We rent clay-printing cells to ceramics workshops and pay for their upkeep and repairs. We need a floor-standing six-axis robot arm with a printing head for clay paste, 1,000 a year.

1. Payload is 10 kg at the flange, counting head and paste. Reach is 1,444 mm from the first axis to the wrist centre.
2. It prints pieces up to 400 mm across and 500 mm high. They stand on a table 750 mm above the floor, centred 1 m from the first axis.
3. Fully loaded at full reach, it swings 180° to a second table within 2 s.
4. It returns to a point within 0.2 mm.
5. It prints at least 0.25 litres a minute through a 4 mm outlet, for an hour without stopping. The clay's shear strength is up to 20 kPa.
6. Our pump's hose is 22 mm inside and 28 mm outside. Staff also add clay, slip and water by hand, with the cell stopped.
7. The paste way opens for daily washing without tools. One person can remove the head and put it back in the same place. The arm's flange follows ISO 9409-1-31.5.
8. Its footing covers at most 500 × 500 mm of floor. Total mass is at most 270 kg.
9. Our cabinet gives 400 V three-phase drive power through one size 10B connector, and signals through one 17-pole M23 connector. It keeps 24 V alive in a power cut, and the arm must still know its position afterwards.
10. The cell is fenced, with wet clay, splashes and dust.
11. Running an axis into its end stop may spoil only a cheap part. Motors are replaceable with the arm standing in the cell.
12. The price aim is €26,000 each without the cabinet. Tooling may cost €250,000 in all.
13. The maker is a machine builder that machines, welds and assembles. It buys its castings, and any heat treatment of them.

---

**What the table and the clay demand**

1. **Raise the arm 650 mm.** The nozzle tip hangs 285 mm below the wrist centre, so the wrist works between 1,035 and 1,535 mm above the floor. The shoulder is 450 mm above the arm's foot. With the foot on the floor, the far top edge of a piece would need √(855² + 1,085²) = 1,381 mm from shoulder to wrist; the links give 1,294 mm. On a 650 mm pedestal it needs 959 mm.

2. **Feed with a screw, not a piston.** An hour at 0.25 l/min is 15 litres, or about 28 kg of clay, which no 10 kg arm can carry in a cylinder. A small hopper, refilled by hose, feeds a screw. The head is estimated at 9.2 kg, with 0.5 kg of paste.

**Arm layout and what each axis must hold**

3. **Links of 640 mm, an elbow offset of 135 mm and a forearm of 640 mm.** Reach is 150 + 640 + √(640² + 135²) = 1,444 mm.

4. **No counterbalance.** With the arm level, A2 holds about 480 N m: estimated link masses times their distances, plus 10 kg at 1.49 m. The motor gives 6.4 N m × 121 × 0.8 = 620 N m, and the gear is rated for 600. A spring balancer would ease the motor but add a wearing part to our customer's repairs.

5. **Low-play gears.** A planetary gear with 3 arcminutes of play would move the wrist 1.3 mm at full reach. A1 to A3 get cycloidal reducers and A4 to A6 strain wave gears. Static needs, from estimated masses, against rated torque:
   - A3: 170 of 245 N m. The motor could give 265 N m; the gear sets the limit.
   - A4: 20 of 35 N m. Gear and seal first take 0.95 of the 2 N m at the input.
   - A5: 10 kg × 9.81 × 0.2 m = 20 of 40 N m.
   - A6: about 10 of 22 N m.
   - A1 carries no weight, only inertia. With about 80 kg m², 600 N m gives 430°/s². At 220°/s, half a turn takes 180/220 + 220/430 = 1.3 s.

6. **The gears' own bearings carry the links.** Only the wrist head has a second one, opposite its gear. A4's crossed roller bearing takes 580 N m; the static moment there is about 115 N m. Twelve M8 12.9 screws at 23 kN hold the link to A2's gear by friction: 12 × 23 kN × 0.15 × 54 mm = 2,240 N m, against a 1,500 N m peak.

**Metal where it pays**

7. **Aluminium from the link outward, iron below.** The link is A356, about 108 × 81 mm at its waist with 8 mm walls. A2's peak torque would stress the waist to about 20 MPa. Iron is 2.6 times as heavy, and A2 has only about 120 N m in hand. Base frame and column are ductile iron: they stand still or turn near the axis, and must survive a crash.

8. **Sand castings, not metal dies.** Seven of the nine castings are aluminium. Metal dies for those, at some €40,000 each, would cost €280,000 and break the tooling limit; patterns cost far less. The foundry delivers the aluminium as T6, since the maker cannot treat it.

9. **A welded pedestal.** A 260 × 8 mm square tube stands on a 440 mm square floor plate. We allow 3,000 N m of overturning, twice A2's peak, because inertia forces act high above the floor. With the arm over a corner, one anchor then sees 3,000 / 0.523 = 5.7 kN. Round and diamond dowels let any arm go on any pedestal.

**A crash that should cost one post**

10. **The A1 stop post is meant to be the weak link.** A lever under the column's hood meets a Ø20 post in a socket on the base. The post yields fully at about 20³/6 × 750 MPa / 36 mm = 28 kN. A1's peak torque gives only 1,500 / 0.174 = 8.6 kN. Horns on the column's rim back the lever, so its screws are spared. A2 and A3 have dowelled stops with polyurethane buffers. A4 to A6 have software limits only.

**The paste head**

11. **Screw and barrel.** The screw is Ø21.7 in a 22 mm bore, with a 16 mm lead, a 14 mm root and a 3 mm flight. It sweeps π/4 × (21.7² − 14²) × 13 = 2.8 cm³ a turn, or 420 cm³/min at 150 rpm before slip. Grooves in the barrel keep the clay from turning with it.

12. **Blades above the screw.** A feed rotor and a paddle press stiff clay down the cone. At 20 kPa the rotor needs 2π × 0.044² × 0.043 × 20,000 = 10 N m; paddle and screw add about 6 N m. A 400 W motor through 20:1 gives 23 N m.

13. **Hand clamps and pins.** Wing-screw clamps open lid, nozzle and hose joint. The drive lifts out with blades and screw. Four star knobs hold the head, and two pins bring it back to its place.

**Cables and hose**

14. **Leads roll, swivel or twist.** Round A1 they lie in two greased sleeves that roll inside the base drum. Conduits 920 and 860 mm long cross A2 and A3. A4 is hollow, with a 29 mm sleeve. The A6 cores run along A5's axis. The paste hose, and the extruder's leads from the link on, hang outside in loops; with them the controller keeps A4 and A6 within ±90°. A resolver board in the base counts motor turns on the cabinet's 24 V and stores them.

**Bought parts:** motors with brakes, reducers, bearings, seals, belt, coupling band, connectors, conduits, clamps, hose, screws, gate switch, restart button and prop.

**Making, at 1,000 a year**

- Sand castings: drafted walls except on the square wrist head, cores where they are hollow, and extra stock on the faces to be milled.
- Pedestal, stop lever, stop segments, sheet covers and brackets: sawn or cut from plate and sheet. Brackets are bent at an inside radius equal to the thickness; the base cover is rolled.
- Hopper: turned, spun and folded 304, welded; the neck is bored and tapped after welding. Barrel, nozzles and drive shaft are turned 304; the screw is hardened 420.
- A4 gear case, front cap, adapter and coupling housing: machined aluminium.
- Spur gears: hobbed, hardened and ground.
- Stop post, trunnion, tool flange, coupling, pulleys and cable sleeve: turned; the pulleys' teeth are then cut.
- Motor cap, feed rotor and paddle: moulded, with 0.7° draft on the hubs.
- Gaskets: die cut. Lead cleat and anchor: printed.
- Hardening, bending, rolling, spinning, moulding, die cutting and printing are not the maker's trades and have to be bought in.

**Assembly**

1. Weld the pedestal, then grind, tap and ream its top.
2. Join base, A1 reducer and column; bolt them to the pedestal; add connector plate and A1 motor.
3. Fit the A2 reducer, motor, stop and link.
4. Build the elbow with both its drives aside, and screw it to the link.
5. Add forearm, wrist head, A5 gear and A6 drive; pull in the harness; add the trunnion, then the A5 motor and belt.
6. Fill the gears and close the covers; fit adapter, hopper, screw drive and its band, barrel and nozzle.

For service, the A1 and A2 motors come off from outside and the A5 motor from under its cover. The A4 motor comes out through the elbow's rear opening, and the A6 motor forward with its gear, once the trunnion is out. The A3 motor needs the elbow taken off the link. Each motor's brake goes with it, so the arm must be propped first. The cell comes with a prop for link and elbow. The 480 N m at A2 come to 750 N at the link's end, 0.64 m out, and the prop is rated for 1,500 N; it does not hold the wrist, so the head must come off before the A4, A5 or A6 motor.

**Check against the brief**

- Payload: missed by about 0.2 kg, by estimate. Head and paste come to 9.7 kg. The filled hose weighs about 1 kg a metre, and half of the 0.9 m between the head and the hose's chain hangs on the head: 9.7 + 0.45 = 10.2 kg. The hose's share has to be weighed, and the head has to shed whatever goes beyond 10 kg. Reach: met, 1,444 mm.
- Print space: met. At the near bottom edge A3 stands at 150° of 163°, and A5 at −88° of the −100° this head allows.
- Swing: met by calculation, 1.3 s. Hose behaviour at that speed is to be tested.
- Return within 0.2 mm: to be tested.
- Output: 0.42 l/min swept; slip is to be tested, and so is an hour's run on the pump's hose.
- Hose and hand filling: met, by a 22.4 mm hose tail and a chute to a 70 × 50 mm window. The filling window has no guard, so safety rests on the fence and stopped drives. A switch for the fence's gate and a restart button come with each arm. Wired to the cabinet's stop circuit, the switch cuts all drives when the gate opens, and only the button, outside the fence, lets them restart; no arm is handed over before this works.
- Washing: met; three hand clamps open the way, with the barrel open at both ends, and only unscrewing the barrel needs a spanner. Head refit: met, by two 6 mm pins with at most 0.05 mm of play. Flange: met, seven M5 threads on a 31.5 mm circle.
- Floor: met, 440 × 440 mm. Mass: not shown. The pedestal's plates and tube come to 76 kg; with about 160 kg of arm and 10 kg of head that is 246 of 270 kg, too close for an estimate, so the arm's mass has to be summed piece by piece.
- Connectors: one 10B and one M23, as asked, but 7 × 3 phases and 7 brake pairs need 35 poles and the 10B has 30; the brakes' returns must share two. Position after a power cut: to be tested.
- Splash and dust: to be tested. Most joints have seals or gaskets. A brush at the base's rim would end 1 mm short of the column, so a rubber lip closes the gap. It runs on a track machined 2 mm deep under the column's rim, in silicone grease, since mineral grease would swell its EPDM; its drag has to be tested. The coupling is reached through four windows of 22 × 58 mm, which a stretched rubber band closes.
- Crash: to be tested. At 220°/s the arm brings 80 × 3.84² / 2 = 590 J, so at 28 kN the post must bend by at least 21 mm; whether gears and castings outlast that has to be worked out first. A5 needs a stop too, or a lost limit drives the head into the forearm. Motor replacement: met with the arm propped and on its pedestal, but missed for A3, whose motor needs the elbow taken off. The elbow needs a covered opening opposite the link, in line with that motor; the cable gland and the side cover must make room, and the housing's stiffness has to be worked out again.
- Price and tooling: not costed; drives, patterns and the three moulds must be priced before release. Patterns instead of dies, a welded pedestal and bought drives serve it.
- Weak spots: the unlined barrel wears and is replaced whole. A blocked nozzle can raise at most about 20 kPa × 620 / 3.85 = 3.2 MPa, from the screw channel's whole length and its depth. DIN 32676 allows a joint of this size 2.5 MPa at most, so the nozzle needs a stronger hand clamp; before release, a closed clamp must hold 4.8 MPa of water, half as much again.

The model that follows has neither the lighter head nor the elbow's opening for the A3 motor, nor yet the stronger nozzle clamp, A5's stop, the prop, the gate switch and the restart button; all must be added before its release.

design.py (build123d, millimetres) builds the pieces and their assembly, and ends with product, the parts list, where each made piece names the folder of its shop programs. Its other words: bodies: what moves as one, the first standing still; joins: how the copies of a body hold; joints: a tree, each at 0 in the pose drawn; couples: gears, screws, belts and cables; cables: drawn only; order: each copy with the way it comes from, and how far; show: about six seconds of the product at work; stands: false if it is held, hung or bolted down; mounted: what a wall, door or bench holds; yearly: how many are made in a year; spec: the ratings, loads, sizes and flows of such a product; drives: what moves each axis; tools: tool points with their payload; tolerances: datums, sizes and fits that matter, by piece. Part 1 of 5:

FILE: design.py
"""Six-axis arm (10 kg, 1,444 mm reach) on a pedestal, with an auger head that prints paste."""

import math
from bisect import bisect
from collections import namedtuple
from functools import cache
from itertools import accumulate

from build123d import *


# In each link's own frame x points forward or along the link, y to the robot's left and z up.
WAYS = {"+X": ((0, 1, 0), (1, 0, 0)), "-X": ((0, -1, 0), (-1, 0, 0)), "+Y": ((1, 0, 0), (0, 1, 0)),
        "-Y": ((1, 0, 0), (0, -1, 0)), "+Z": ((1, 0, 0), (0, 0, 1)), "-Z": ((1, 0, 0), (0, 0, -1))}
HERE, FLIP = Location(), Rot(180, 0, 0)


def facing(way, x=0, y=0, z=0):
    """A seat: a frame on a face, its z pointing out of the metal."""
    return Location(Plane((x, y, z), *WAYS[way]))


def up(z):
    return Pos(0, 0, z)


def polar(r, angle):
    return r * math.cos(math.radians(angle)), r * math.sin(math.radians(angle))


def radial(r, angle, z):
    return Rot(0, 0, angle) * facing("+X", r, 0, z)


def ring(d, count, start=0):
    return [polar(d / 2, start + k * 360 / count) for k in range(count)]


def corners(x, y):
    return [(x, y), (-x, y), (-x, -y), (x, -y)]


def on(seat, points):
    return [seat * Pos(x, y) for x, y in points]


# ---- Axes and pose
PEDESTAL_H = 650
SHOULDER_X, SHOULDER_Z, LINK_L, ELBOW_OFFSET, FOREARM_L, FLANGE_X, AUGER_X = 150, 450, 640, 135, 640, 80, 115
POSE = {"A1": 0, "A2": -109, "A3": 141.5, "A4": 0, "A5": -32.5, "A6": 0}
LIMITS = {"A1": (-170, 170), "A2": (-185, 65), "A3": (-137, 163), "A4": (-185, 185), "A5": (-120, 120), "A6": (-350, 350)}

BASE = up(PEDESTAL_H) * Rot(0, 0, -90)
COLUMN = BASE * Rot(0, 0, POSE["A1"])
LINK = COLUMN * Pos(SHOULDER_X, 0, SHOULDER_Z) * Rot(0, POSE["A2"], 0)
ELBOW = LINK * Pos(LINK_L, 0, 0) * Rot(0, POSE["A3"], 0)
FOREARM = ELBOW * Pos(FOREARM_L, 0, ELBOW_OFFSET) * Rot(POSE["A4"], 0, 0)
WRIST = FOREARM * Rot(0, POSE["A5"], 0)
FLANGE = WRIST * Rot(POSE["A6"], 0, 0)
TOOL = FLANGE * Pos(FLANGE_X + AUGER_X, 0, 0)

# ---- Standards
PITCH = {3: 0.5, 4: 0.7, 5: 0.8, 6: 1, 8: 1.25, 10: 1.5, 12: 1.75, 30: 1.5}
TAP_DRILL = {3: 2.5, 4: 3.3, 5: 4.2, 6: 5, 8: 6.8, 10: 8.5, 12: 10.2, 30: 28.5}
CLEAR = {3: 3.4, 4: 4.5, 5: 5.5, 6: 6.6, 8: 9, 10: 11, 12: 13.5}
CAP_HEAD = {3: (5.5, 2.5), 4: (7, 3), 5: (8.5, 4), 6: (10, 5), 8: (13, 6), 10: (16, 8), 12: (18, 10)}  # ISO 4762: across, key
BUTTON_HEAD = {4: (7.6, 2.2, 2.5), 6: (10.5, 3.3, 4)}  # ISO 7380: across, high, key
HEX_HEAD = {6: (10, 4)}  # ISO 4017: across flats, high
KEYS = {11: (4, 1.5), 14: (5, 2), 15: (5, 2), 19: (6, 2.5), 45: (4, 1.5)}  # DIN 6885 keys by shaft: wide, proud; the thin hollow shaft of 45 takes a small one
FIT, PRESS, LEAD_IN = 0.04, 0.03, 0.5  # play off a spigot, undersize of a hub on a bought shaft, chamfer of every seat
BEARING_FIT, KEY_PLAY, DOWEL_PLAY = 0.012, 0.3, 0.02  # a bearing's shaft is m5 and its housing N7; room over a key and round a dowel
THIN, SHEET, STOUT, PLATE, THICK_PLATE = 1.52, 3.04, 4.76, 12.7, 19.05  # stock gauges
DRAFT, MOULD_DRAFT, M4_SINK, WELD_GAP, SPOT_FACE = 1.5, 0.7, 8, 0.2, 2
OIL_M, OIL_PITCH, OIL_DRILL, OIL_PLUG_L = 10, 1, 9, 8  # DIN 906 plugs; their taper is drawn straight
DOWEL_D, DOWEL_L, M8_WASHER_T = 10, 24, 1.6  # hardened dowels, half in each piece; ISO 7089, 300 HV
DOWEL_OVER, SHANK_OVER = 0.012, 0.02  # oversize of a dowel, m6, and of a locating pin's shank, r6
DIAMONDS = {6: (2.2, 3.7, 0.01), 10: (3.5, 6, 0.02)}  # a diamond pin's head by size: half of each diagonal, undersize
OUTPUT_DOWEL_PLAY = 0.1  # a gear's output is centred by its pilot and drives by friction; the dowel clocks it, and bears in a crash
RUBBER_T, SEAL_GAP = 1, 0.8  # flat gaskets, free and squeezed
NOTCH_L, NOTCH_DEPTH, GAUGE_L, LONG_GAUGE_L, GAUGE_THREAD = 8, 1, 20, 30, 8  # an axis is mastered where its gauge cartridge's pin drops into a notch on the next link

# ---- Bought drives. A gear's z runs from the rear of its flange to its output; a motor's body stands on z = 0.
Gear = namedtuple("Gear", "flange_d flange_t spigot_d spigot_l nose_d nose_z out_d out_z core_d bore case_m case_holes out_m out_holes dowel_r dowel_d", defaults=(0, 0))
SCOOPS = (45, 135, 225, 315)
MAIN_GEAR = Gear(196, 14, 160, 37, 158, 27, 135, 33, 110, 30, 8, ring(176, 16, 11.25), 8, ring(108, 12, 15), 54, DOWEL_D)
ELBOW_GEAR = Gear(145, 12, 124, 26, 121, 28, 105, 33, 86, 22, 6, ring(135, 16, 11.25), 8, ring(76, 12, 15), 38, 6)
ROLL_GEAR = Gear(142, 10, 100, 25, 118, 16, 112, 21, 70, 46, 5, ring(129, 12), 5,
                 [polar(50, a + b) for a in SCOOPS for b in (-24, -8, 8, 24)])
WRIST_GEAR = Gear(90, 8, 70, 10, 72, 14, 62, 20, 60, 42, 4, ring(82, 8, 22.5), 4, ring(50, 8, 22.5))
Motor = namedtuple("Motor", "side stator brake cap spigot_d circle m flange_t shaft_d shaft_l end_m socket_z", defaults=[0])
MAIN_MOTOR = Motor(100, 115, 62, 32, 95, 115, 8, 10, 19, 40, 6)
# The small motors are ordered with short shafts, and with their two sockets on the side, at socket_z, or else in the rear face
ELBOW_MOTOR = Motor(80, 86, 24, 14, 70, 90, 5, 8, 19, 22, 6, 62)
ROLL_MOTOR = Motor(60, 86, 22, 16, 50, 70, 4, 6, 11, 18, 4)
WRIST_MOTOR = ROLL_MOTOR._replace(stator=58)
FLANGE_MOTOR = WRIST_MOTOR._replace(socket_z=24)  # on the axis of A5
SOCKET_BLOCK, SOCKET_BLOCK_H, SOCKET_DEPTH, LEAD_PLUG_L = (24, 42, 2), 2.5, 6, 20
LEAD_PLUGS = [(5, 12, 20), (-7, 8, 14)]  # power and brake; resolver and thermistor: place, width, length
AUGER_MOTOR = Motor(70, 71, 43, 20, 60, 82, 5, 8, 14, 26, 0)
MOTOR_SPIGOT_L, GEAR_RECESS, MOTOR_TO_GEAR = 2.5, 3, 101
MAIN_RATIO, ELBOW_RATIO, ROLL_RATIO, BEND_RATIO, TWIST_RATIO, AUGER_RATIO = 121, 57, 50, 100, 50, 20
Spur = namedtuple("Spur", "module teeth width bore hub", defaults=[0])  # a pinion slides on, and an end screw clamps its hub to the shaft's shoulder
A3_WHEEL, A3_PINION = Spur(1.5, 80, 13, 15), Spur(1.5, 44, 14, 19, 7.5)  # both run 1.5 clear of the reducer
A4_WHEEL, A4_PINION = Spur(1, 66, 10, 45), Spur(1, 42, 10, 11, 6.5)
BACKLASH, SLIDE, HUB_WALL, PINION_ROOM, SHOULDER = 0.06, 0.01, 4.3, 1.5, 2  # the last: of a motor's shaft, from its flange
A3_CENTRES = A3_WHEEL.module * (A3_WHEEL.teeth + A3_PINION.teeth) / 2
A3_WHEEL_Z, WHEEL_BEARING_Z = -40.5, -46.5  # from the reducer's seat
A4_CENTRES = A4_WHEEL.module * (A4_WHEEL.teeth + A4_PINION.teeth) / 2
Ring = namedtuple("Ring", "bore d width")
INPUT_SEAL, ROLL_SEAL, FLANGE_SEAL, SHAFT_SEAL = Ring(32, 47, 7), Ring(42, 52, 4), Ring(70, 90, 10), Ring(20, 40, 7)
WHEEL_BEARING, FORK_BEARING, THRUST_BEARING = Ring(15, 24, 5), Ring(50, 65, 7), Ring(15, 35, 15.9)
END_CAP = Ring(0, 28, 4)  # one shuts the wheel bearing's bore, and one the A3 carrier's, through which an anvil backs the input shaft
CIRCLIP, CIRCLIP_GROOVE_W = Ring(30, 37, 1.5), 1.6  # DIN 472 for a bore of 35, as it sits in its groove

# ---- Harness
MAIN_LEAD_D, SMALL_LEAD_D, RESOLVER_LEAD_D, EARTH_LEAD_D, AUGER_LEADS, WRIST_CORES = 11, 8, 5.5, 4, (5, 8), (4.5, 3.5)
SLEEVES = [(28.5, 17), (17.5, 42)]  # woven sleeves round the power and the signal leads in the base: across, height in their clamps
CONDUIT_D, CONDUIT_BORE, ARM_BUNDLE_D = 34.5, 29, 26  # corrugated conduit of nominal width 29, and the eleven leads that go up the arm
FITTING_R, FITTING_L, FITTING_T, FITTING_SCREWS = 36, 18, 6, ring(60, 2, 90)  # the conduit's fittings: bend, socket, flange
HARNESS_CLAMP_H, HARNESS_SCREW = 28, (-18, 16)

# ---- Pedestal and base
FOOT_W, FOOT_T, FOOT_R, FOOT_HOLES, FOOT_GRIP, FOOT_SINK_D = 320, 24, 22, corners(135, 135), 11.5, 20
POST_W, POST_WALL, POST_R = 260, 8, 24
TOP_PLATE_W, TOP_PLATE_T = 324, 15.4
FOOT_DOWELS = ring(166, 2, 90)  # a round and a diamond dowel, so that any arm goes on any pedestal
FLOOR_PLATE_W, ANCHORS, ANCHOR_D, VENT_D = 440, corners(185, 185), 22, 120
TOP_PLATE, FLOOR_PLATE, PLATE_CHAMFER = (TOP_PLATE_W, TOP_PLATE_W, 3), (FLOOR_PLATE_W, FLOOR_PLATE_W, 20), 0.5
POST_L = PEDESTAL_H - TOP_PLATE_T - THICK_PLATE
DRUM_R, DRUM_TOP, DRUM_WRAP, DRUM_T = 154.5, 234, 294, 1.21  # inside of the wrap-round cover, which springs open far enough to come off forward
REAR_WALL_R, REAR_WALL_ARC, SERRATED_T = 147, 86, 0.7
COVER_SCREWS = [(0, 33), *[(a, z) for a in (-142, 142) for z in (60, 180)]]  # angle, height
BOX_X, BOX_W, BOX_H, BOX_WALL = -215, 160, 200, 14  # connector box
BOX_SEAT = facing("-X", BOX_X, 0, (BOX_H + FOOT_T - BOX_WALL) / 2)
BOX_OPENING = (BOX_W - 2 * BOX_WALL, BOX_H - BOX_WALL - FOOT_T)
BOX_LID = (BOX_W, BOX_OPENING[1] + 2 * BOX_WALL, 4)
BOX_SCREWS = [(x, y) for x in (-73, 73) for y in (-78, 0, 78)]
POWER_SOCKET, DATA_SOCKET, EARTH_STUD = (-16, -45), (46, -36), (46, -68)
POWER_CUTOUT, POWER_SCREWS, SOCKET_FLANGE, DATA_D = (66, 36), corners(41.5, 16), (93, 44, 5), 23  # housing of size 10B; M23
BOARD_W, BOARD_H, BOARD_R, BOARD_T, BOARD_Y, SPACER_H, BOARD_HOLES = 124, 94, 3, 1.6, 30, 10, corners(57, 42)
A1_POST = Pos(*polar(174, 165), BOX_H)
A1_POST_H, A1_POST_D, A1_SOCKET_D, A1_SOCKET_L = 48, 20, 25, 36  # in a crash the post bends, and is renewed
A1_GAUGE, A1_NOTCH_Z = Rot(0, 0, 195) * Pos(200, 0), DRUM_TOP + 5  # mastered at A1 0
LOOP_R, LOOP_ANGLES, LOOP_NOSE = 128, (145, 55, 160), 108  # the harness's rolling loop: from the base's clamp by its fold to the column's clamp
HARNESS_CLAMP, BASE_EARTH = Rot(0, 0, LOOP_ANGLES[0]) * Pos(LOOP_R, 0, FOOT_T), Rot(0, 0, 250) * Pos(118, 0, FOOT_T) * Rot(0, 0, 90)
TOWER_WEB, RIM_T, FOOT_LOCATORS, LOCATOR_D = 18, 10, ring(234, 4, 45), 8

# ---- Column
A1_SEAT, A2_SEAT = facing("-Z", z=219), facing("-Y", SHOULDER_X, -63, SHOULDER_Z)
A1_MOTOR, A2_MOTOR = (seat * up(-MOTOR_TO_GEAR) * FLIP * Rot(0, 0, a) for seat, a in ((A1_SEAT, 90), (A2_SEAT, 0)))
TOWER_SEAT = A1_SEAT * up(MAIN_GEAR.out_z - GEAR_RECESS) * FLIP
DISC_R, DISC_Z, DISC_TOP, TURRET_R, HOOD_R, HOOD_WALL, MOTOR_PAD_D = 160, 252, 272, 80, 102, 13, 136
SEAL_TRACK_R, SEAL_TRACK_Z = 148, DISC_Z + SPOT_FACE  # the rim seal's lip runs on this track, machined into the disc's underside from here out
DISC_BUMPS, DISC_THREADS, BUMP_R = (-68, 28, 72, 109, 150, -150), (72, 109), 169
HARNESS_HOLE, HARNESS_HOLE_D = Rot(0, 0, 237) * Pos(124.5, 0, DISC_TOP) * Rot(0, 0, -45), 40
GROMMET_HOLE, GROMMET_HOLE_D = Rot(0, 0, 199) * Pos(124.5, 0, DISC_TOP), 32  # for the leads of A1 and A2
GROMMET_WAYS = [(MAIN_LEAD_D, ring(13, 2)), (RESOLVER_LEAD_D, ring(17, 2, 90))]
DISC_CLAMP = Rot(0, 0, LOOP_ANGLES[2]) * Pos(LOOP_R, 0, DISC_Z) * FLIP
LEVER_SEAT, LEVER_REACH, LEVER_H, LEVER_DROP = Pos(115, 0, DISC_TOP + 4) * Rot(0, 0, -40), 79, 28, 48
LEVER_SCREWS, LEVER_GRIP, LEVER_SINK = [(0, 0), (20, 0)], 13, 11  # from under the disc, sunk out of the harness's way
LEVER_SLOT, LEVER_SLOT_SEAT = (40, 19.5, 5), LEVER_SEAT * Pos(75.5, 0, DISC_Z - DISC_TOP - 4) * FLIP
HORNS = [(30, -42), (62, -42), (73, -24, 5), (73, 30, 5), (10, 52)]  # either one outlasts the stop post
COLUMN_PARTING, PLUG_THREAD, DISC_LOCATORS = 6, 17, [polar(142, a) for a in range(100, 300, 39)]
A1_PAD, HOOD_REAR, NECK_FILLET, CLIP_THREAD = (100, 100, 9), 55, 5, Pos(99, 68, DISC_TOP)
BUTTRESS, BUTTRESS_T = [(-45, DISC_TOP - 5), (70, DISC_TOP - 5), (100, 330), (60, 430), (25, 355, 120), (-45, 316)], 16  # it ties the hood to the turret on the link's side
LEVEL_PLUGS = on(A2_MOTOR * up(-5), [(0, 60), (0, -60)])
A2_FILLER = A2_SEAT * radial(HOOD_R, 125, A2_SEAT.position.Y - COLUMN_PARTING)
COLUMN_PLUGS = [(radial(TURRET_R, 180, 292), 30), (A2_FILLER, 34), *((seat, 24) for seat in LEVEL_PLUGS)]  # seat, depth
# The robot is hoisted on a three-leg sling, by M10 swivel eyes of 400 kg each: one in the hood's boss, and two on the disc
LIFTING_SEATS = [facing("+Z", 203, COLUMN_PARTING, SHOULDER_Z + HOOD_R), *(Pos(*polar(118, a), DISC_TOP + 8) for a in (145, 277))]
LIFTING_BOSS_R, DATUM_BORE_D = 13.5, 42  # the latter is bored with a gear's seat, and the motor's seat is set true to it
STOP_RADII, A2_STOP_SPAN, A2_BUFFER_T, STOP_R = (104, 126), 35, 20, 115
A2_STOP_HOLES, A2_STOP_DOWELS = ([polar(STOP_R, side * angle) for side in (-1, 1)] for angle in (15, 5))
A2_STOP_SEAT, A2_STOP_T, A2_STOP_GRIP = A2_SEAT * Rot(0, 0, 180 - sum(LIMITS["A2"]) / 2), 38.1, 29
A2_MASTER, MARK_ANGLE = -80, 173
A2_NOTCH = Rot(0, 0, sum(LIMITS["A2"]) / 2 - A2_MASTER - MARK_ANGLE + 180) * Pos(STOP_R, 0, A2_STOP_T)

# ---- Link arm. Rows: along it, across it (from, to), its outer and inner face, fullness, parting.
LINK_PLANE, LINK_PARTING = Plane((0, 0, 0), (1, 0, 0), (0, 1, 0)), -174
LINK_ROWS = [(x, -half, half, outer, inner, (6, 4), LINK_PARTING) for x, half, outer, inner in (
    (-98, 98, -200, -112), (4, 98, -202, -112), (60, 86, -207, -119), (120, 68, -215, -134), (200, 58, -223, -143),
    (350, 54, -226, -145), (480, 55, -224, -146), (570, 64, -219, -147), (636, 72, -214, -148), (712, 72, -212, -148))]
LINK_ROOM = [(x, -half, half, outer, inner, (5, 3.6), mid) for x, half, outer, inner, mid in (
    (20, 50, -190, -128, -174), (120, 54, -205, -144, -174), (200, 50, -215, -151, -174), (350, 46, -218, -153, -174),
    (480, 47, -216, -155, -176), (560, 44, -210, -169, -186), (625, 36, -203, -174, -188))]
LINK_A2, LINK_A3 = facing("-Y", 0, A2_SEAT.position.Y, 0), facing("-Y", LINK_L, -117, 0)
LINK_HUBS = [(LINK_A2, MAIN_GEAR, 91, 72), (LINK_A3, ELBOW_GEAR, 63, 54)]  # gear's seat, gear, radius of boss and of pocket
LINK_WEB, HUB_RELIEF_D, LINK_EXIT_X, LINK_EXIT_D, LINK_EXIT_L = 18, 44, 440, 38, 28  # A2's oil fills the relief, which lies inside the hub's blind threads
LINK_FLOOR, LINK_SPOT_D = LINK_WEB + SPOT_FACE, 17
LINK_DRAIN, LINK_LOCATORS = LINK_A2 * up(MAIN_GEAR.out_z + LINK_FLOOR), on(LINK_A3 * up(ELBOW_GEAR.out_z + LINK_FLOOR), ring(28, 2, 90))
LINK_EARTH, LINK_CLAMP = LINK_DRAIN * Pos(-24, -16) * Rot(0, 0, -90), LINK_DRAIN * Pos(FITTING_R, 0) * Rot(0, 0, 90)
STANDOFF_H = 55  # the conduit ends on the axis of A2, where it swivels

# ---- Elbow. Rows: along the forearm, right and left side, bottom and top, fullness, parting.
ELBOW_REAR, ELBOW_WALL, ELBOW_FRONT_T, NOSE_R = -76, 7, 18, 78
ELBOW_ROWS = [(*row, ELBOW_OFFSET) for row in (
    (ELBOW_REAR - 4, -62, 74, 38, 259, (2.7, 4)), (-20, -63, 80, 36, 267, (2.7, 4, 3.8)), (45, -65, 81, 38, 268, (2.7, 3.6, 6.5)),
    (95, -72, 81, 46, 260, (2.5, 2.8, 3.4)), (118, -79, 81, 52, 248, (2.3, 2.2, 2.4)), (134, -81, 81, 53, 240, (2.2, 2.1, 2.1)))]
BELLY_ROWS = [(-70, -73, 73, -73, 100, 2, 0), (-45, -72, 72, -71, 100, 2, 0), (-15, -66, 66, -52, 100, 2, 12),
              (20, -56, 56, -11, 100, 2, 42), (52, -42, 42, 34, 104, 2, 70), (66, -30, 30, 60, 106, 2, 84)]
BELLY_LUGS = facing("+Y", 22, 30, 17), facing("-Y", y=-38) * radial(54, -52, 0)  # pointed
CASE_SEAT, CASE_T, CASE_PAD_T = facing("-Y", y=-66), 51, 18  # A3 gear case
CASE_LOBES = [(0, 0, 74), (88, 2, 12), (80, 42, 12), (54, 142, 14), (-54, 142, 14)]
CASE_SCREWS = [(side * x, y) for side in (-1, 1) for x, y in ((56, 62), (55, 102), (54, 142))]
CASE_DOWELS, CASE_GRIP, CASE_WINDOW = [(56, 82), (-55, 122)], 41, 86
A3_SEAT, A3_MOTOR = CASE_SEAT * up(CASE_T), CASE_SEAT * Pos(0, A3_CENTRES) * FLIP
CASE_DRAFT, CASE_POCKET, CASE_POCKET_SEAT, CASE_POCKET_DEPTH = 1.2, (76, 28, 8), Pos(0, 131, CASE_T), 17
CASE_FLOOR, CASE_PLUGS = 9, [radial(74, a, 18) for a in (180, 270)]
A3_STOP_RADII, A3_STOP_SPAN, A3_BUFFER_T, A3_STOP_R, A3_MASTER = (77, 99), 13, 10, 88, 65
A3_STOP_HOLES, A3_CARTRIDGE = [polar(A3_STOP_R, -8.7), polar(A3_STOP_R, 8.7)], Rot(0, 0, 180 + A3_MASTER) * Pos(A3_STOP_R, 0) * FLIP
A3_STOP_SEAT = up(CASE_T) * Rot(0, 0, sum(LIMITS["A3"]) / 2)
CLIP_SEAT, CLIP_SCREWS, CLIP_REACH, CLIP_H = Pos(86, 16) * FLIP, [(0, -9), (0, 9)], 12, 36
A4_SEAT, A4_CASE_T, A4_CASE_FLOOR = facing("+X", 140, 0, ELBOW_OFFSET), 30, 7
A4_CASE = A4_SEAT * up(GEAR_RECESS - ROLL_GEAR.spigot_l - A4_CASE_T)
A4_MOTOR, A4_CASE_SCREWS = A4_CASE * Pos(0, A4_CENTRES) * FLIP, [polar(43, a) for a in (15, 165, 235, 305)]
A4_CASE_LOBES, SLEEVE_D = [(0, 0, 53), (23, A4_CENTRES + 23, 8), (-23, A4_CENTRES + 23, 8)], 34
A4_PLUG = radial(53, 0, 17)  # for semi-fluid grease, behind the side cover
A4_NOTCH = Rot(0, 0, -45) * Pos(76, 0)  # on the nose; mastered at A4 0
REAR_SEAT, REAR_DEPTH, REAR_GRIP, REAR_SINK = facing("-X", ELBOW_REAR, 6, ELBOW_OFFSET), 38, 8, 9
REAR_SCREWS = [(side * x, y) for side in (-1, 1) for x, y in ((26, 112), (59, 30), (56, -52), (22, -89))]
REAR_FLANGE_T, BRIDGE_T, BRIDGE_CUT = 16, 6, (110, 56, 8.2)
SIDE_SEAT, SIDE_D, SIDE_OPENING, SIDE_WALL, SIDE_SCREWS = facing("+Y", 26, 86, 171), 108, 82, 16, ring(96, 8, 22.5)
GLAND_SEAT, GLAND_D, GLAND_HOLE_D, GLAND_WALL, GLAND_THREAD_L, GLAND_H, GLAND_NUT_T = facing("+Y", 66, 86, 102), 40, 40.5, 14, 20, 24, 5
GLAND_WAYS = [(SMALL_LEAD_D, ring(13, 4)), (RESOLVER_LEAD_D, ring(22, 4, 45))]  # the eight leads of A3 to A6, with webs of 1.1 between them
SWELLING_LOBES = [(SIDE_SEAT.position.X, -SIDE_SEAT.position.Z, SIDE_D / 2 + 1), (GLAND_SEAT.position.X, -GLAND_SEAT.position.Z, 26)]
SWELLING_FLANK = 25
SADDLE_H, SADDLE_W = 20, 18
RIDGE_X, RIDGE_Y, RIDGE_TOP, RIDGE, RIDGE_FLANK = 28, -5, 282, (30, 90, 8), 6
EYE_SEAT = facing("+Z", RIDGE_X, -36, RIDGE_TOP)  # the eye carries the hose's chain and the auger's leads; the robot is hoisted by its column

# ---- Forearm; its origin is the wrist centre
ROLL_OUT = facing("+X", A4_SEAT.position.X - FOREARM_L)
FOREARM_SEAT, FOREARM_FLANGE_R, FOREARM_FLANGE_T, SCOOP_R = ROLL_OUT * up(ROLL_GEAR.out_z - GEAR_RECESS), 62, 14, 44
FOREARM_ROWS = [(-474, -59, 59, -59, 59, 2, 0), (-400, -57, 57, -57, 57, 2, 0), (-310, -55, 55, -55, 55, 2, 0),
                (-255, -57, 59, -56, 56, 2.2, 0), (-205, -64, 71, -59, 59, 3, 0), (-150, -68, 76, -60, 60, 3.6, 0),
                (-68, -68, 76, -59, 59, 3.6, 0)]
FOREARM_ROOM = [(-490, -35, 35, -35, 35, 2, 0), (-430, -36, 36, -36, 36, 2, 0), (-370, -48, 48, -48, 48, 2, 0),
                (-310, -48, 48, -48, 48, 2, 0), (-255, -50, 52, -49, 49, 2.2, 0), (-205, -57, 64, -52, 52, 3, 0),
                (-150, -61, 69, -53, 53, 3.6, 0), (-89, -61, 69, -52, 52, 3.6, 0)]
THROAT_X, FORK_GAP, CHEEK_L, BELT_CHEEK_R = -83, 108, 152, 57
BELT_SEAT, CABLE_SEAT, A5_SEAT = facing("+Y", y=80), facing("-Y", y=-72), facing("-Y", y=70)
BELT_L, BELT_PITCH, BELT_W, PULLEY_TEETH, PULLEY_D, PULLEY_W, PULLEY_Z = 325, 5, 6, 16, 24.3, 8, 7.5
GROOVE_DEPTH, GROOVE_FLOOR, GROOVE_FLARE, GROOVE_ROOT_R, GROOVE_TIP_R = 2, 2.7, 10, 1.3, 0.43  # tooth space H5M of ISO 13050
BELT_CENTRES = (BELT_L - PULLEY_TEETH * BELT_PITCH) / 2
PLATE_SEAT, MOTOR_WINDOW = BELT_SEAT * Pos(-BELT_CENTRES, 0), (68, 68)
A5_MOTOR = PLATE_SEAT * FLIP
PLATE_LOCKS, TAB_X, TAB_Y, TAB_Z = [(-40, 0), (40, 26)], 36, -26, 12.5
TENSION_PIN = PLATE_SEAT * Pos(TAB_X + SHEET + 16.5, TAB_Y)
BELT_COVER_H, BELT_COVER_GRIP, BELT_COVER_SINK, BELT_ROOM_R, BELT_ROOM_MILLED = 24, 5.5, 12, 43, 10  # the same cover shuts the cable side
FOAM_T, REBATE_R, REBATE_DEPTH = 2, 48.5, 1.4  # the cover bears metal to metal and squeezes its gasket by 30%
BELT_COVER_SCREWS = [polar(51.5, a) for a in (-65, 0, 65)] + [(x, y) for x in (-56, -132) for y in (-51.5, 51.5)] + [
    (x - CHEEK_L, y) for x, y in (polar(51.5, 145), polar(51.5, 215))]
TRUNNION_PILOT, TRUNNION_SCREWS, TRUNNION_T = 66, ring(75, 4, 45), 4
WRIST_EXIT, EDGE_BUSH = CABLE_SEAT * Pos(-BELT_CENTRES, 0), Ring(35, 40, 13)  # the plugs of A5 are reached through it too
CLEAT_WALL, CLEAT, CLEAT_H, CLEAT_SCREWS, CLEAT_NIP = 14, (12, 58, 3), 11, ring(48, 2, 90), 0.5
CLEAT_SEAT, CLEAT_WAYS = CABLE_SEAT * Pos(-CHEEK_L, 0, -CLEAT_WALL) * FLIP, [(SMALL_LEAD_D, (-5, 15)), (RESOLVER_LEAD_D, (7, -13))]
ANCHOR_W, ANCHOR_T, ANCHOR_SCREWS, ANCHOR_TIE_Z = 8, 3, [(-1.25, -17.5), (-1.25, 17.5)], 21
A4_CARTRIDGE, A5_CARTRIDGE, A5_MASTER = ROLL_OUT * A4_NOTCH * up(LONG_GAUGE_L + 2), facing("+Y", -4, FORK_GAP / 2 + GAUGE_L, -64), 55

# ---- Wrist head
HEAD_W, HEAD_R, HEAD_REAR, HEAD_POCKET = 104, 15, -40, (80, 76, 11)
A6_SEAT, HEAD_FLOOR, HEAD_WINDOW, GEARHEAD_FLANGE_T = facing("+X", 42), facing("-X", 28), (62, 62, 8.2), 8  # motor and gear go in as one, from the front
A6_MOTOR = facing("-X", A6_SEAT.position.X - WRIST_GEAR.spigot_l - GEARHEAD_FLANGE_T)
CAP_SCREWS, CAP_EAR, CAP_H = corners(37, 45) + corners(45, 37), 13, 27
MOTOR_CAP_SEAT, MOTOR_CAP_SCREWS, MOTOR_CAP_GRIP, MOTOR_CAP_SWING = facing("-X", HEAD_REAR), corners(43, 43), 3.5, 80
MOTOR_CAP_WALL, MOTOR_CAP_ROWS = 2.5, [(0, HEAD_W, HEAD_W, HEAD_R), (18, 100, 92, 18), (40, 92, 70, 20)]  # height, width, depth, corner
TOOL_SEAT = facing("+X", FLANGE_X)  # ISO 9409-1-31.5: M5 threads, pin 5 H7, recess 20 H7, boss 40
TOOL_PIN, *TOOL_SCREWS = ring(31.5, 8, 90)
TOOL_RECESS_D, TOOL_BOSS_D, FLANGE_GRIP = 20, 40, 5

# ---- Extruder; its origin is on the auger's axis, level with the flange
ADAPTER_H, ADAPTER_T, ADAPTER_HUB_D, ADAPTER_GRIP, EYE_D = 24, 7, 60, 9, 45
BRACKET_W, BRACKET_H, KNOBS, KNOB_D, KNOB_H = 122, 130, corners(48, 41), 35, 17
BRACKET_X = ADAPTER_H - AUGER_X
HEAD_DOWELS, HEAD_DOWEL_D, HEAD_DOWEL_L = [(0, 41), (-25, -41)], 6, 12  # a round and a diamond pin bring the head back to its place
CONE_LOW, CONE_TOP, CONE_R0, CONE_R1, CONE_BEND = -106, 66, 16, 56.5, 3.2  # inside of the hopper
CONE_THROAT = 24  # wider than the barrel's bore, by more than the weld can stray
CONE_SLOPE = (CONE_R1 - CONE_R0) / (CONE_TOP - CONE_LOW)
WINDOW_W, WINDOW_Z, WINDOW_R = 70, (11, 61), 6
CHUTE_H, CHUTE_ROOT, CHUTE_TIP, CHUTE_FALL = 53, (24, 38.2), (96, 71), 5
CHUTE_SEAT = up(6.9) * Rot(0, -CHUTE_FALL, 0)  # its floor falls toward the hopper, and ends over the sill
STUB_SEAT, STUB_D = facing("+X", 35, 0, -18), 17
INLET_TILT, INLET_D, INLET_L = 32, 25.4, 74
HOSE_D, HOSE_END_L, HOSE_CLIPS, TAIL_GROOVE_D, TAIL_GROOVE_W = 28, 34, (16, 28), 21, 5
INLET_SEAT = Pos(0, -51, 42) * Rot(90 - INLET_TILT, 0, 0)
Clamp = namedtuple("Clamp", "ferrule_d bead_d tube_d bore outer_d height wing")  # rims, bead grooves and 20 degree flanks of DIN 32676
BORE_D, BARREL_D, BARREL_THREAD, NECK_D, NECK_L, NECK_THREAD_L, NECK_SEAT_R = 22, 33, 30, 36, 17, 12.5, 17.5
BARREL_GROOVES, BARREL_GROOVE_W, BARREL_GROOVE_R = 6, 4, 11.8
Wing = namedtuple("Wing", "reach span r tilt")  # of a clamp's screw
LID_CLAMP, TUBE_CLAMP = Clamp(130, 122, 116, 2 * CONE_R1, 136, 15, Wing(46, 30, 10, 38)), Clamp(50.5, 43.5, BARREL_D, BORE_D, 57, 15, Wing(26, 22, 8, 90))
FERRULE_LAND, FERRULE_L, GASKET_T, BEAD_R = 2.85, 14, 1, 1.6
LID_JOINT, NOZZLE_JOINT = up(CONE_TOP + FERRULE_L + GASKET_T / 2), up(-247.5)
INLET_JOINT = INLET_SEAT * up(INLET_L + FERRULE_L + GASKET_T / 2)
HALF_GASKET = up(GASKET_T / 2)
CONE_FLAT = CONE_R0 - CONE_BEND * math.tan(math.pi / 4 - math.atan(CONE_SLOPE) / 2)
NECK_Z = round(CONE_LOW + CONE_BEND + NECK_SEAT_R - CONE_FLAT - (CONE_BEND + THIN) * math.sqrt(2), 2) - NECK_L  # its 45 degree seat centres on the cone's bend
BARREL_L = NECK_Z - NOZZLE_JOINT.position.Z - GASKET_T / 2
COLLAR_D, COLLAR_L, COLLAR_BEVEL, BARREL_FLATS, FLATS_ANGLE = 37, 12, 4.5, 34, 42
NOZZLE_L, NOZZLE_BORE, SPARE_NOZZLES = 37, 4, [FOOT_HOLES[k] for k in (0, 1, 3)]  # the spares stand loose over the foot screws
FINE_L, FINE_CONE_L, FINE_TIP_D = 46, 37, 3.4  # the spares are for fine beads
NOZZLE_THROAT, NOZZLE_LAND, FINE_BORE, FINE_THROAT, FINE_LAND = 6, 3.4, 1.8, 4, 11.8
LANTERN_SEAT, LANTERN_H, LANTERN_D, LANTERN_FLANGE_T, LANTERN_FLOOR = LID_JOINT * HALF_GASKET, 96, 70, 7, 15
LANTERN_SQUARE, SLOT_W, SLOT_L, SLOT_Z = 72, 22, 58, 47
BAND_T, BAND_TOP = 1.5, 79.5  # the band over the slots ends under the tips of the gearbox's screws
LID_PILOT_L, THRUST_TOP, SHAFT_SEAL_Z = 9, 11, -16.5
THRUST_Z = THRUST_TOP - THRUST_BEARING.width
LID_PEG, PEG_D, PEG_L, PEG_DEPTH, LEDGE_R, LEDGE_T = (-50, 0), 8, 18, 12, 47, 4  # a peg in the lid takes the auger's torque to the hopper
GEARBOX_SEAT, GEARBOX_STACK, GEARBOX_FLANGE_T = LANTERN_SEAT * up(LANTERN_H), (23, 32, 42), 9
AUGER_MOTOR_SEAT, AUGER_SHIELD = GEARBOX_SEAT * up(sum(GEARBOX_STACK)), 29
SHAFT_D, SHAFT_TOP, SHAFT_LOW, SOCKET_D, SOCKET_L = 20, 48, -147, 12.5, 28  # from the lid's face
COUPLING_D, COUPLING_L, COUPLING_SCREWS, KEY_Z, KEY_L = 28, 66, (22, 52), 33, 20
SCREW_D, SCREW_L, SCREW_LEAD, SCREW_FLIGHT, SCREW_ROOT, SHANK_L = 21.7, 172, 16, 3, 14, 30
SCREW_Z = LANTERN_SEAT.position.Z + SHAFT_LOW + SOCKET_L - SHANK_L - SCREW_L
Rotor = namedtuple("Rotor", "hub_r low top start z arc flare pin_z")  # hub; where a blade's rim starts, how far round it runs, how high its root sweeps up
FEED_ROTOR = Rotor(30, 6, 71, -115, 54, 160, 15, -10)
PADDLE = Rotor(13.5, -65.5, -16.5, 20, -24, 140, 6, -27)
BLADE_LEAD, BLADE_RIM, BLADE_GAP, BLADE_REACH = 96, 2.4, 4, 46  # left-handed, as the auger is; they lift out through the ferrule's ledge
ROTOR_WALL, ROTOR_SLEEVE, ROTOR_BORE, CROSS_PIN_D, CROSS_PIN_L = 2.6, (-16, -3, 18), 20.1, 6, 26  # the sleeve's lower end, waist and top
PIN_RIDGE = 0.1  # peg and cross pins are grooved pins, whose ridges keep them from dropping into the auger
SHANK_HEX, HEX_L, SCREW_FLOAT = 12, 18.3, 0.4  # the hexagon drives; its play lets the auger follow the barrel
KEEPER_Z, KEEPER_D, KEEPER_W = -45, 7, 6  # a set screw's tip in this groove keeps the auger from dropping
PLUG_D, PLUG_L = 19, 86
PLUG_SEATS = [Pos(51, 89, 171) * Rot(189, 0, 0), Pos(15, 84, 168) * Rot(202, -10, 0)]


# ---- Lofted bodies
def fullness(n):
    return (*n, n[0])[:3] if isinstance(n, tuple) else (n, n, n)


def section(x, y0, y1, z0, z1, n, mid, slope, side):
    """The outline across X at x: y0 to y1 wide at height mid, z0 to z1 high. n: 2 an ellipse, 3 full, 6 nearly square; (above, below) if they differ, and a third for the shoulder on the side of y0. Both halves lean in from mid by slope, the draft."""
    y, half, edges = (y0 + y1) / 2, (y1 - y0) / 2, []
    above, below, shoulder = fullness(n)
    for high, first, second in ((z1 - mid, above, shoulder), (z0 - mid, below, below)):
        if abs(high) < 1e-6:
            edges.append(Edge.make_line((x, y1, mid), (x, y0, mid)))
            continue
        lean = min(slope * abs(high), 0.6 * half)
        turns = [(k * math.pi / 400, first if k < 200 else second) for k in range(401)]
        rise = [abs(math.sin(t)) ** (2 / power) if 0 < k < 400 else 0 for k, (t, power) in enumerate(turns)]
        fine = [Vector(x, y + (half - lean * r) * math.copysign(abs(math.cos(t)) ** (2 / power), math.cos(t)), mid + high * r) for (t, power), r in zip(turns, rise)]
        run = [0, *accumulate((b - a).length for a, b in zip(fine, fine[1:]))]
        spots = [(bisect(run, s := run[-1] * k / 12) - 1, s) for k in range(1, 12)]
        points = [fine[0], *(fine[i] + (fine[i + 1] - fine[i]) * ((s - run[i]) / (run[i + 1] - run[i])) for i, s in spots), fine[-1]]
        ways = [Vector(0, -lean, way * high).normalized() * (run[-1] / 12) for way in (1, -1)]
        edges.append(Edge.make_spline(points, ways, parameters=list(range(13)), scale=False))
    return Wire([edges[side < 0], Edge.make_line((x, y0, mid), (x, y1, mid))] if side else edges)


def rounded(s, depth, how):
    """Rows that close the end s over depth: a "dome", a barrel about "y" or "z" (which narrows at its tip, for draft), or "flat" with an edge of that radius."""
    x, y0, y1, z0, z1, n, mid = s
    y, out = (y0 + y1) / 2, []
    for f in (0.12, 0.2, 0.3, 0.4, 0.5, 0.6, 0.7, 0.8, 0.87, 0.93, 0.97, 0.99, 1):
        fy, fz = {"dome": (f, f), "y": (1, f), "z": (f, 1 - (1 - f) ** 4 * 1.3), "flat": (1, 1)}[how]
        edge = abs(depth) * (1 - f) * (how == "flat")
        out.append((x + depth * (1 - math.sqrt(1 - f * f)), y + (y0 - y) * fy + edge, y + (y1 - y) * fy - edge, mid + (z0 - mid) * fz + edge, mid + (z1 - mid) * fz - edge, n, mid))
    return out


def even(rows):
    """Rows at even steps, on curves that pass through the given ones and never overshoot them: a loft through uneven sections bulges."""
    flat = [(*r[:5], *fullness(r[5]), r[6]) for r in rows]
    steps = [math.hypot(b[0] - a[0], max(abs(v - u) for u, v in zip(a[1:5], b[1:5]))) for a, b in zip(flat, flat[1:])]
    rates = [[(v - u) / h for u, v in zip(a, b)] for a, b, h in zip(flat, flat[1:], steps)]
    slopes = [rates[0], *([2 * p * q / (p + q) if p * q > 0 else 0 for p, q in zip(a, b)] for a, b in zip(rates, rates[1:])), rates[-1]]
    out, count = [], min(max(round(sum(steps) / 15), 20), 40)
    for i in range(count):
        s, k = i * sum(steps) / (count - 1), 0
        while k < len(steps) - 1 and s > steps[k]:
            s, k = s - steps[k], k + 1
        t, h = s / steps[k], steps[k]
        r = [(1 + 2 * t) * (1 - t) ** 2 * a + t * (1 - t) ** 2 * h * p + t * t * (3 - 2 * t) * b + t * t * (t - 1) * h * q for a, b, p, q in zip(flat[k], flat[k + 1], slopes[k], slopes[k + 1])]
        out.append((*r[:5], tuple(r[5:8]), r[8]))
    return out


def laid(rows, wall, start, end, past):
    rows = [(*r[:5], r[5] if len(r) > 5 else 2.5, r[6] if len(r) > 6 else (r[3] + r[4]) / 2) for r in rows]
    if wall:
        slope = lambda k, i: (rows[min(k + 1, len(rows) - 1)][i] - rows[max(k - 1, 0)][i]) / (rows[min(k + 1, len(rows) - 1)][0] - rows[max(k - 1, 0)][0])
        rows = [(r[0], *(r[i] + wall * math.hypot(1, slope(k, i)) * (1 if i % 2 else -1) for i in range(1, 5)), *r[5:]) for k, r in enumerate(rows)]
    for way, how in ((1, start), (-1, end)):
        first, rest = (rows[0], rows[1:]) if way > 0 else (rows[-1], rows[-2::-1])
        first = (first[0] + way * (wall if how else -past * bool(wall)), *first[1:])
        rows = ((rounded(first, way * max(how[0] - wall, 1), how[1]) if how else [first]) + rest)[::way]
    return even(rows)


def body(rows, wall=0.0, start=None, end=None, side=0, past=1.0, draft=1.5, at=Plane.XY):
    """A smooth solid along X through rows (x, y0, y1, z0, z1, n, mid); n and mid may be left off; mid = z0 (a flat bottom) is for solid bodies with square or dome ends only.
    start, end: (depth, "dome", "y", "z" or "flat") closes that end inside the first or last x, round or with an edge radius, and the next row lies further in than depth; None cuts it square and leaves it open.
    With wall: the room inside, which runs past an open end. side: 1 or -1 gives only what lies above or below mid; a room then reaches 1 past it, so that a half shell is the one less the other. at: where X, Y and Z lie."""
    rows = [(*r[:6], r[6] - side * bool(wall)) for r in laid(rows, wall, start, end, past)]
    near = [(rows[max(k - 1, 0)], rows[min(k + 1, len(rows) - 1)]) for k in range(len(rows))]
    steep = [min(math.hypot(1, max(abs(b[1] - a[1]), abs(b[2] - a[2])) / (b[0] - a[0])), 4) for a, b in near]
    return Solid.make_loft([at * section(*r, math.tan(math.radians(draft)) * s, side) for r, s in zip(rows, steep)])


# ---- Sketches and features that many pieces share
def outline(points):
    """A face through (x, y), or (x, y, radius) where the corner is rounded."""
    face = Face(Wire.make_polygon([(p[0], p[1]) for p in points]))
    for x, y, radius in (p for p in points if len(p) == 3):
        face = face.fillet_2d(radius, [face.vertices().sort_by_distance((x, y, 0))[0]])
    return face if face.normal_at().Z > 0 else -face


def lobed(lobes):
    """The face that a band round circles (x, y, radius) encloses; they are listed anticlockwise."""
    pairs = list(zip(lobes, lobes[1:] + lobes[:1]))
    ways = [math.degrees(math.atan2(b[1] - a[1], b[0] - a[0]) - math.acos((a[2] - b[2]) / math.dist(a[:2], b[:2]))) for a, b in pairs]
    edges = []
    for (a, b), way, following in zip(pairs, ways, ways[1:] + ways[:1]):
        start, *arc = (Vector(c[:2]) + Vector(polar(c[2], w)) for c, w in (
            (a, way), (b, way), (b, way + (following - way) % 360 / 2), (b, following)))
        edges += [Edge.make_line(start, arc[0]), Edge.make_three_point_arc(*arc)]
    return Face(Wire(edges))


def cheek(radius):
    return lobed([(0, 0, radius), (-CHEEK_L, 0, radius)])


def rectangle(width, height, radius):
    return outline([(x, y, radius) for x, y in corners(width / 2, height / 2)])


def disc(d):
    return Face(Wire.make_circle(d / 2))


def pad(face, seat, height, mode=Mode.ADD, taper=0):
    extrude(seat * face, amount=height, taper=taper, mode=mode)


def pocket(face, seat, depth, above=0):
    extrude(seat * up(above) * face, amount=-depth - above, mode=Mode.SUBTRACT)


def turned(profile, seat=HERE, mode=Mode.ADD, arc=360):
    """Revolves (radius, z) points about the seat's z."""
    revolve(seat * Plane.XZ.location * outline(profile), axis=Axis(seat), revolution_arc=arc, mode=mode)


def sunk(profile, seats):
    tool = Solid.revolve(Plane.XZ * outline(profile), 360, Axis.Z)
    add([seat * tool for seat in seats], mode=Mode.SUBTRACT)


def drilled(seats, d, depth, above=0):
    sunk([(0, above), (d / 2, above), (d / 2, -depth), (0, -depth)], seats)


def bored(seat, d, depth):
    """A seat for a spigot, bearing or seal, with its lead-in."""
    sunk([(0, 0), (d / 2 + LEAD_IN, 0), (d / 2, -LEAD_IN), (d / 2, -depth), (0, -depth)], [seat])

def reamed(seats, d, depth):
    """Blind dowel holes; the drill goes on past the reamer."""
    sunk([(0, 0), (d / 2, 0), (d / 2, -depth), (d / 2 - 0.1, -depth), (d / 2 - 0.1, -depth - 1), (0, -depth - 1 - 0.3 * (d - 0.2))], seats)


def notch(seat, length=NOTCH_L, depth=NOTCH_DEPTH):
    """A 90 degree groove along the seat's x."""
    loft([seat * up(z) * lobed([(side * length / 2, 0, depth + z + 0.04) for side in (1, -1)]) for z in (0.2, -depth)], mode=Mode.SUBTRACT)


def gauge_hole(seat, depth):
    drilled([seat], TAP_DRILL[6], depth)
    drilled([seat], 6, GAUGE_THREAD)


def drill_depth(m, depth):
    return depth + 2 * PITCH[m]


def tapped(*sets):
    """Blind threads (seats, size, depth), with the tap drill's run-out and point."""
    for seats, m, depth in sets:
        core, deep = TAP_DRILL[m] / 2, drill_depth(m, depth)
        sunk([(0, 0), (m / 2, 0), (m / 2, -depth), (core, -depth), (core, -deep), (0, -deep - 0.6 * core)], seats)


def keyed(d, play=0.0):
    """The section of a shaft with its key; with play, the keyway of its hub."""
    wide, proud = KEYS[round(d)]
    with BuildSketch() as sketch:
        Circle(d / 2)
        Rectangle(round(d) / 2 + proud + play, wide, align=(Align.MIN, Align.CENTER))
    return sketch.sketch.face()


def ferrule(clamp, tube_d=None):
    """The rim of a clamp ferrule, from its face at z = 0 back to the tube."""
    rim, tube = clamp.ferrule_d / 2, (tube_d or clamp.tube_d) / 2
    return [(rim, 0), (rim, FERRULE_LAND), (tube, FERRULE_LAND + (rim - tube) * math.tan(math.radians(20)))]


def lathe_part(profile):
    with BuildPart() as part:
        turned(profile)
    return part.part


def bead_groove(clamp):
    add(Solid.make_torus(clamp.bead_d / 2, BEAD_R), mode=Mode.SUBTRACT)


def ferrule_part(profile, clamp=TUBE_CLAMP):
    with BuildPart() as part:
        turned(profile)
        bead_groove(clamp)
    return part.part


def flat_part(face, thickness, *holes):
    """A plate; holes are (diameter, points)."""
    with BuildPart() as part:
        pad(face, HERE, thickness)
        for d, points in holes:
            drilled(on(up(thickness), points), d, thickness)
    return part.part


def folded_part(base, flanges, t):
    """Sheet with flanges (from, to, face) folded up square at an inside radius of t; the base lies left of from-to."""
    with BuildPart() as part:
        pad(base, HERE, t)
        for start, end, face in flanges:
            start, end = Vector(start), Vector(end)
            along = (end - start).normalized()
            out, rise = along.cross(Vector(0, 0, 1)), Vector(0, 0, t)
            edge = Face(Wire.make_polygon([start, end, end + rise, start + rise]))
            revolve(edge, axis=Axis(start + rise * 2, -along), revolution_arc=90)
            pad(face, Location(Plane(start + out * t + rise * 2, along, out)), t)
    return part.part


def motor_holes(motor):
    return ring(motor.circle, 4, 45)


def output_dowel(seat, gear):
    """The dowel that clocks a link on its gear and bears only in a crash; half of it stands out."""
    return seat * Pos(gear.dowel_r, 0, gear.out_z)


def output_dowel_hole(seat, gear):
    return [output_dowel(seat, gear) * FLIP], gear.dowel_d + OUTPUT_DOWEL_PLAY, DOWEL_L / 2 + 0.5


def cone_r(z):
    """The hopper's outside radius."""
    return CONE_R0 + (z - CONE_LOW) * CONE_SLOPE + THIN * math.hypot(1, CONE_SLOPE)


# ---- Pedestal and base
def make_floor_plate():
    with BuildPart() as part:
        add(flat_part(rectangle(*FLOOR_PLATE), THICK_PLATE, (ANCHOR_D, ANCHORS), (VENT_D, [(0, 0)])))
        chamfer(part.faces().sort_by(Axis.Z)[-1].outer_wire().edges(), PLATE_CHAMFER)
    return part.part


def make_pedestal_post():
    with BuildPart() as part:
        with BuildSketch():
            RectangleRounded(POST_W, POST_W, POST_R)
            RectangleRounded(POST_W - 2 * POST_WALL, POST_W - 2 * POST_WALL, POST_R - POST_WALL, mode=Mode.SUBTRACT)
        extrude(amount=POST_L)
    return part.part


def make_top_plate():
    with BuildPart() as part:
        add(flat_part(rectangle(*TOP_PLATE), TOP_PLATE_T, (12, FOOT_HOLES), (DOWEL_D, FOOT_DOWELS), (VENT_D, [(0, 0)])))
        chamfer([edge for face in part.faces().filter_by(Plane.XY) for edge in face.outer_wire().edges()], PLATE_CHAMFER)
    return part.part


TOWER_TOP = TOWER_SEAT.position.Z
TOWER_ROOF = TOWER_TOP - GEAR_RECESS - TOWER_WEB
TOWER_SPOTS = on(A1_SEAT * up(MAIN_GEAR.out_z + TOWER_WEB + SPOT_FACE), MAIN_GEAR.out_holes), 20, SPOT_FACE
A1_DRAIN, DRAIN_D, DRAIN_L = radial(76.3, 300, TOWER_ROOF + TOWER_WEB / 2), 5, 82  # behind the cover
COVER_SEATS = [radial(DRUM_R, a, z) for a, z in COVER_SCREWS]
BOX_THREADS, HARNESS_THREAD = (on(BOX_SEAT, BOX_SCREWS), 5, 12), (on(HARNESS_CLAMP, [HARNESS_SCREW]) + [BASE_EARTH], 6, 15)
FOOT_DOWEL_HOLES, EARTH_SPOT_D = (on(FLIP, FOOT_DOWELS), DOWEL_D + DOWEL_PLAY, DOWEL_L / 2 + 1), 18


@cache
def base_casting(stock=0):
    """Foot, tower for the A1 gear, rim for the cover and connector box; stock stands on the faces that are machined."""
    with BuildPart() as part:
        pad(rectangle(FOOT_W, FOOT_W, FOOT_R), up(-3), FOOT_T + 3, taper=DRAFT)
        fillet(part.edges().group_by(Axis.Z)[-1], 3)
        turned([(0, 10), (92, 10), (92, FOOT_T), (80, FOOT_T, 8), (76, TOWER_TOP + stock), (0, TOWER_TOP + stock)])
        turned([(DRUM_R - RIM_T - 0.5, 10), (DRUM_R + 0.25, 10), (DRUM_R - 0.4, 42), (DRUM_R - RIM_T + 0.5, 42)])
        turned([(REAR_WALL_R, 10), (DRUM_R, 10), (DRUM_R, DRUM_TOP - 10), (DRUM_R - 1.7, DRUM_TOP - 10), (DRUM_R - 1.7, A1_NOTCH_Z), (REAR_WALL_R, A1_NOTCH_Z)],
               Rot(0, 0, 180 - REAR_WALL_ARC / 2), arc=REAR_WALL_ARC)  # it closes the cover's gap, up into the rim seal
        with BuildSketch(Plane.XY.offset(-3)):
            with Locations((BOX_X - stock / 6, 0)):
                Rectangle(100, BOX_W, align=(Align.MIN, Align.CENTER))
            Circle(DRUM_R - 5, mode=Mode.SUBTRACT)
        extrude(amount=BOX_H + 3)
        pocket(rectangle(*BOX_OPENING, 8), BOX_SEAT, 100, above=5)
        turned([(0, -A1_SOCKET_L - 14), (23, -A1_SOCKET_L - 14, 8), (26, -5), (0, -5)], A1_POST)
        pad(outline([(-12, -18, 5), (13, -18, 5), (13, 12, 5), (-12, 12, 5)]), A1_GAUGE * up(BOX_H - 5), A1_NOTCH_Z - BOX_H + 5 + stock, taper=3)
        pad(disc(EARTH_SPOT_D - 2), BASE_EARTH * up(-1), 1 + stock)
        turned([(0, -3), (73, -3), (68, TOWER_ROOF - SPOT_FACE, 3), (0, TOWER_ROOF - SPOT_FACE)], mode=Mode.SUBTRACT)
        turned([(94, -3), (140, -3), (138, 10, 4), (96, 10, 4)], mode=Mode.SUBTRACT)  # relief under the foot
        split(bisect_by=Plane.XY.offset(-stock))
    return part.part


def make_base_frame():
    with BuildPart() as part:
        add(base_casting())
        bored(TOWER_SEAT, MAIN_GEAR.out_d, GEAR_RECESS)
        drilled(on(TOWER_SEAT, MAIN_GEAR.out_holes), CLEAR[8], 25)
        drilled(*TOWER_SPOTS)
        reamed(*output_dowel_hole(A1_SEAT, MAIN_GEAR))
        drilled([TOWER_SEAT], DRAIN_D, GEAR_RECESS + TOWER_WEB / 2)
        drilled([A1_DRAIN], OIL_DRILL, DRAIN_L)
        drilled([A1_DRAIN], OIL_M, PLUG_THREAD, above=1)
        drilled(on(up(FOOT_T), FOOT_HOLES), CLEAR[12], FOOT_T)
        drilled(on(up(FOOT_T), FOOT_HOLES), FOOT_SINK_D, FOOT_T - FOOT_GRIP)
        drilled(on(up(FOOT_T), FOOT_LOCATORS), LOCATOR_D, FOOT_T)
        drilled([A1_POST], A1_SOCKET_D, A1_SOCKET_L)
        reamed(*FOOT_DOWEL_HOLES)
        notch(A1_GAUGE * up(A1_NOTCH_Z))
        drilled(*HARNESS_THREAD)
        drilled(COVER_SEATS, 6, 11, above=1)
        tapped(BOX_THREADS)
    return part.part


def make_base_cover():
    with BuildPart() as part:
        turned([(DRUM_R, FOOT_T + 0.5), (DRUM_R + DRUM_T, FOOT_T + 0.5), (DRUM_R + DRUM_T, DRUM_TOP), (DRUM_R, DRUM_TOP)],
               Rot(0, 0, -DRUM_WRAP / 2), arc=DRUM_WRAP)
        drilled(COVER_SEATS, 7, 1, above=3)
    return part.part


BOARD_POSTS = [(x, y + BOARD_Y) for x, y in BOARD_HOLES]
SOCKET_HOLES = [(x + POWER_SOCKET[0], y + POWER_SOCKET[1]) for x, y in POWER_SCREWS]


def make_connector_plate():
    with BuildPart() as part:
        add(flat_part(rectangle(*BOX_LID), STOUT, (CLEAR[5], BOX_SCREWS), (3, BOARD_POSTS),
                      (4, SOCKET_HOLES), (DATA_D + 0.4, [DATA_SOCKET]), (6, [EARTH_STUD])))
        pad(rectangle(*POWER_CUTOUT, 2), Pos(*POWER_SOCKET), STOUT, Mode.SUBTRACT)
    return part.part


def make_plate_gasket():
    return flat_part(rectangle(*BOX_LID) - rectangle(*BOX_OPENING, 8), RUBBER_T, (CLEAR[5], BOX_SCREWS))


def make_resolver_board():
    return flat_part(rectangle(BOARD_W, BOARD_H, BOARD_R), BOARD_T, (3.2, BOARD_HOLES))


STOP_POST = [(0, -A1_SOCKET_L), ((A1_SOCKET_D + PRESS) / 2 - 1, -A1_SOCKET_L), ((A1_SOCKET_D + PRESS) / 2, 2 - A1_SOCKET_L), ((A1_SOCKET_D + PRESS) / 2, -2.5),
             (A1_POST_D / 2, 2), (A1_POST_D / 2, A1_POST_H - 1), (A1_POST_D / 2 - 1, A1_POST_H), (0, A1_POST_H)]


def make_stop_post():
    return lathe_part(STOP_POST)


# ---- Column
HOOD_RIM = Plane((250, 20, SHOULDER_Z), z_dir=(0.43, 1, -0.27))
RIM_THREADS = [radial(BUMP_R, a, (DISC_Z + DISC_TOP) / 2 - 1) for a in DISC_THREADS]
A1_CARTRIDGE = A1_GAUGE * up(A1_NOTCH_Z + LONG_GAUGE_L + 2)
MOTOR_WALL, CORED_BORE_D, TURRET_TOP = 20, 36, A1_MOTOR.position.Z - 3  # the wall keeps the motors' blind threads out of the oil
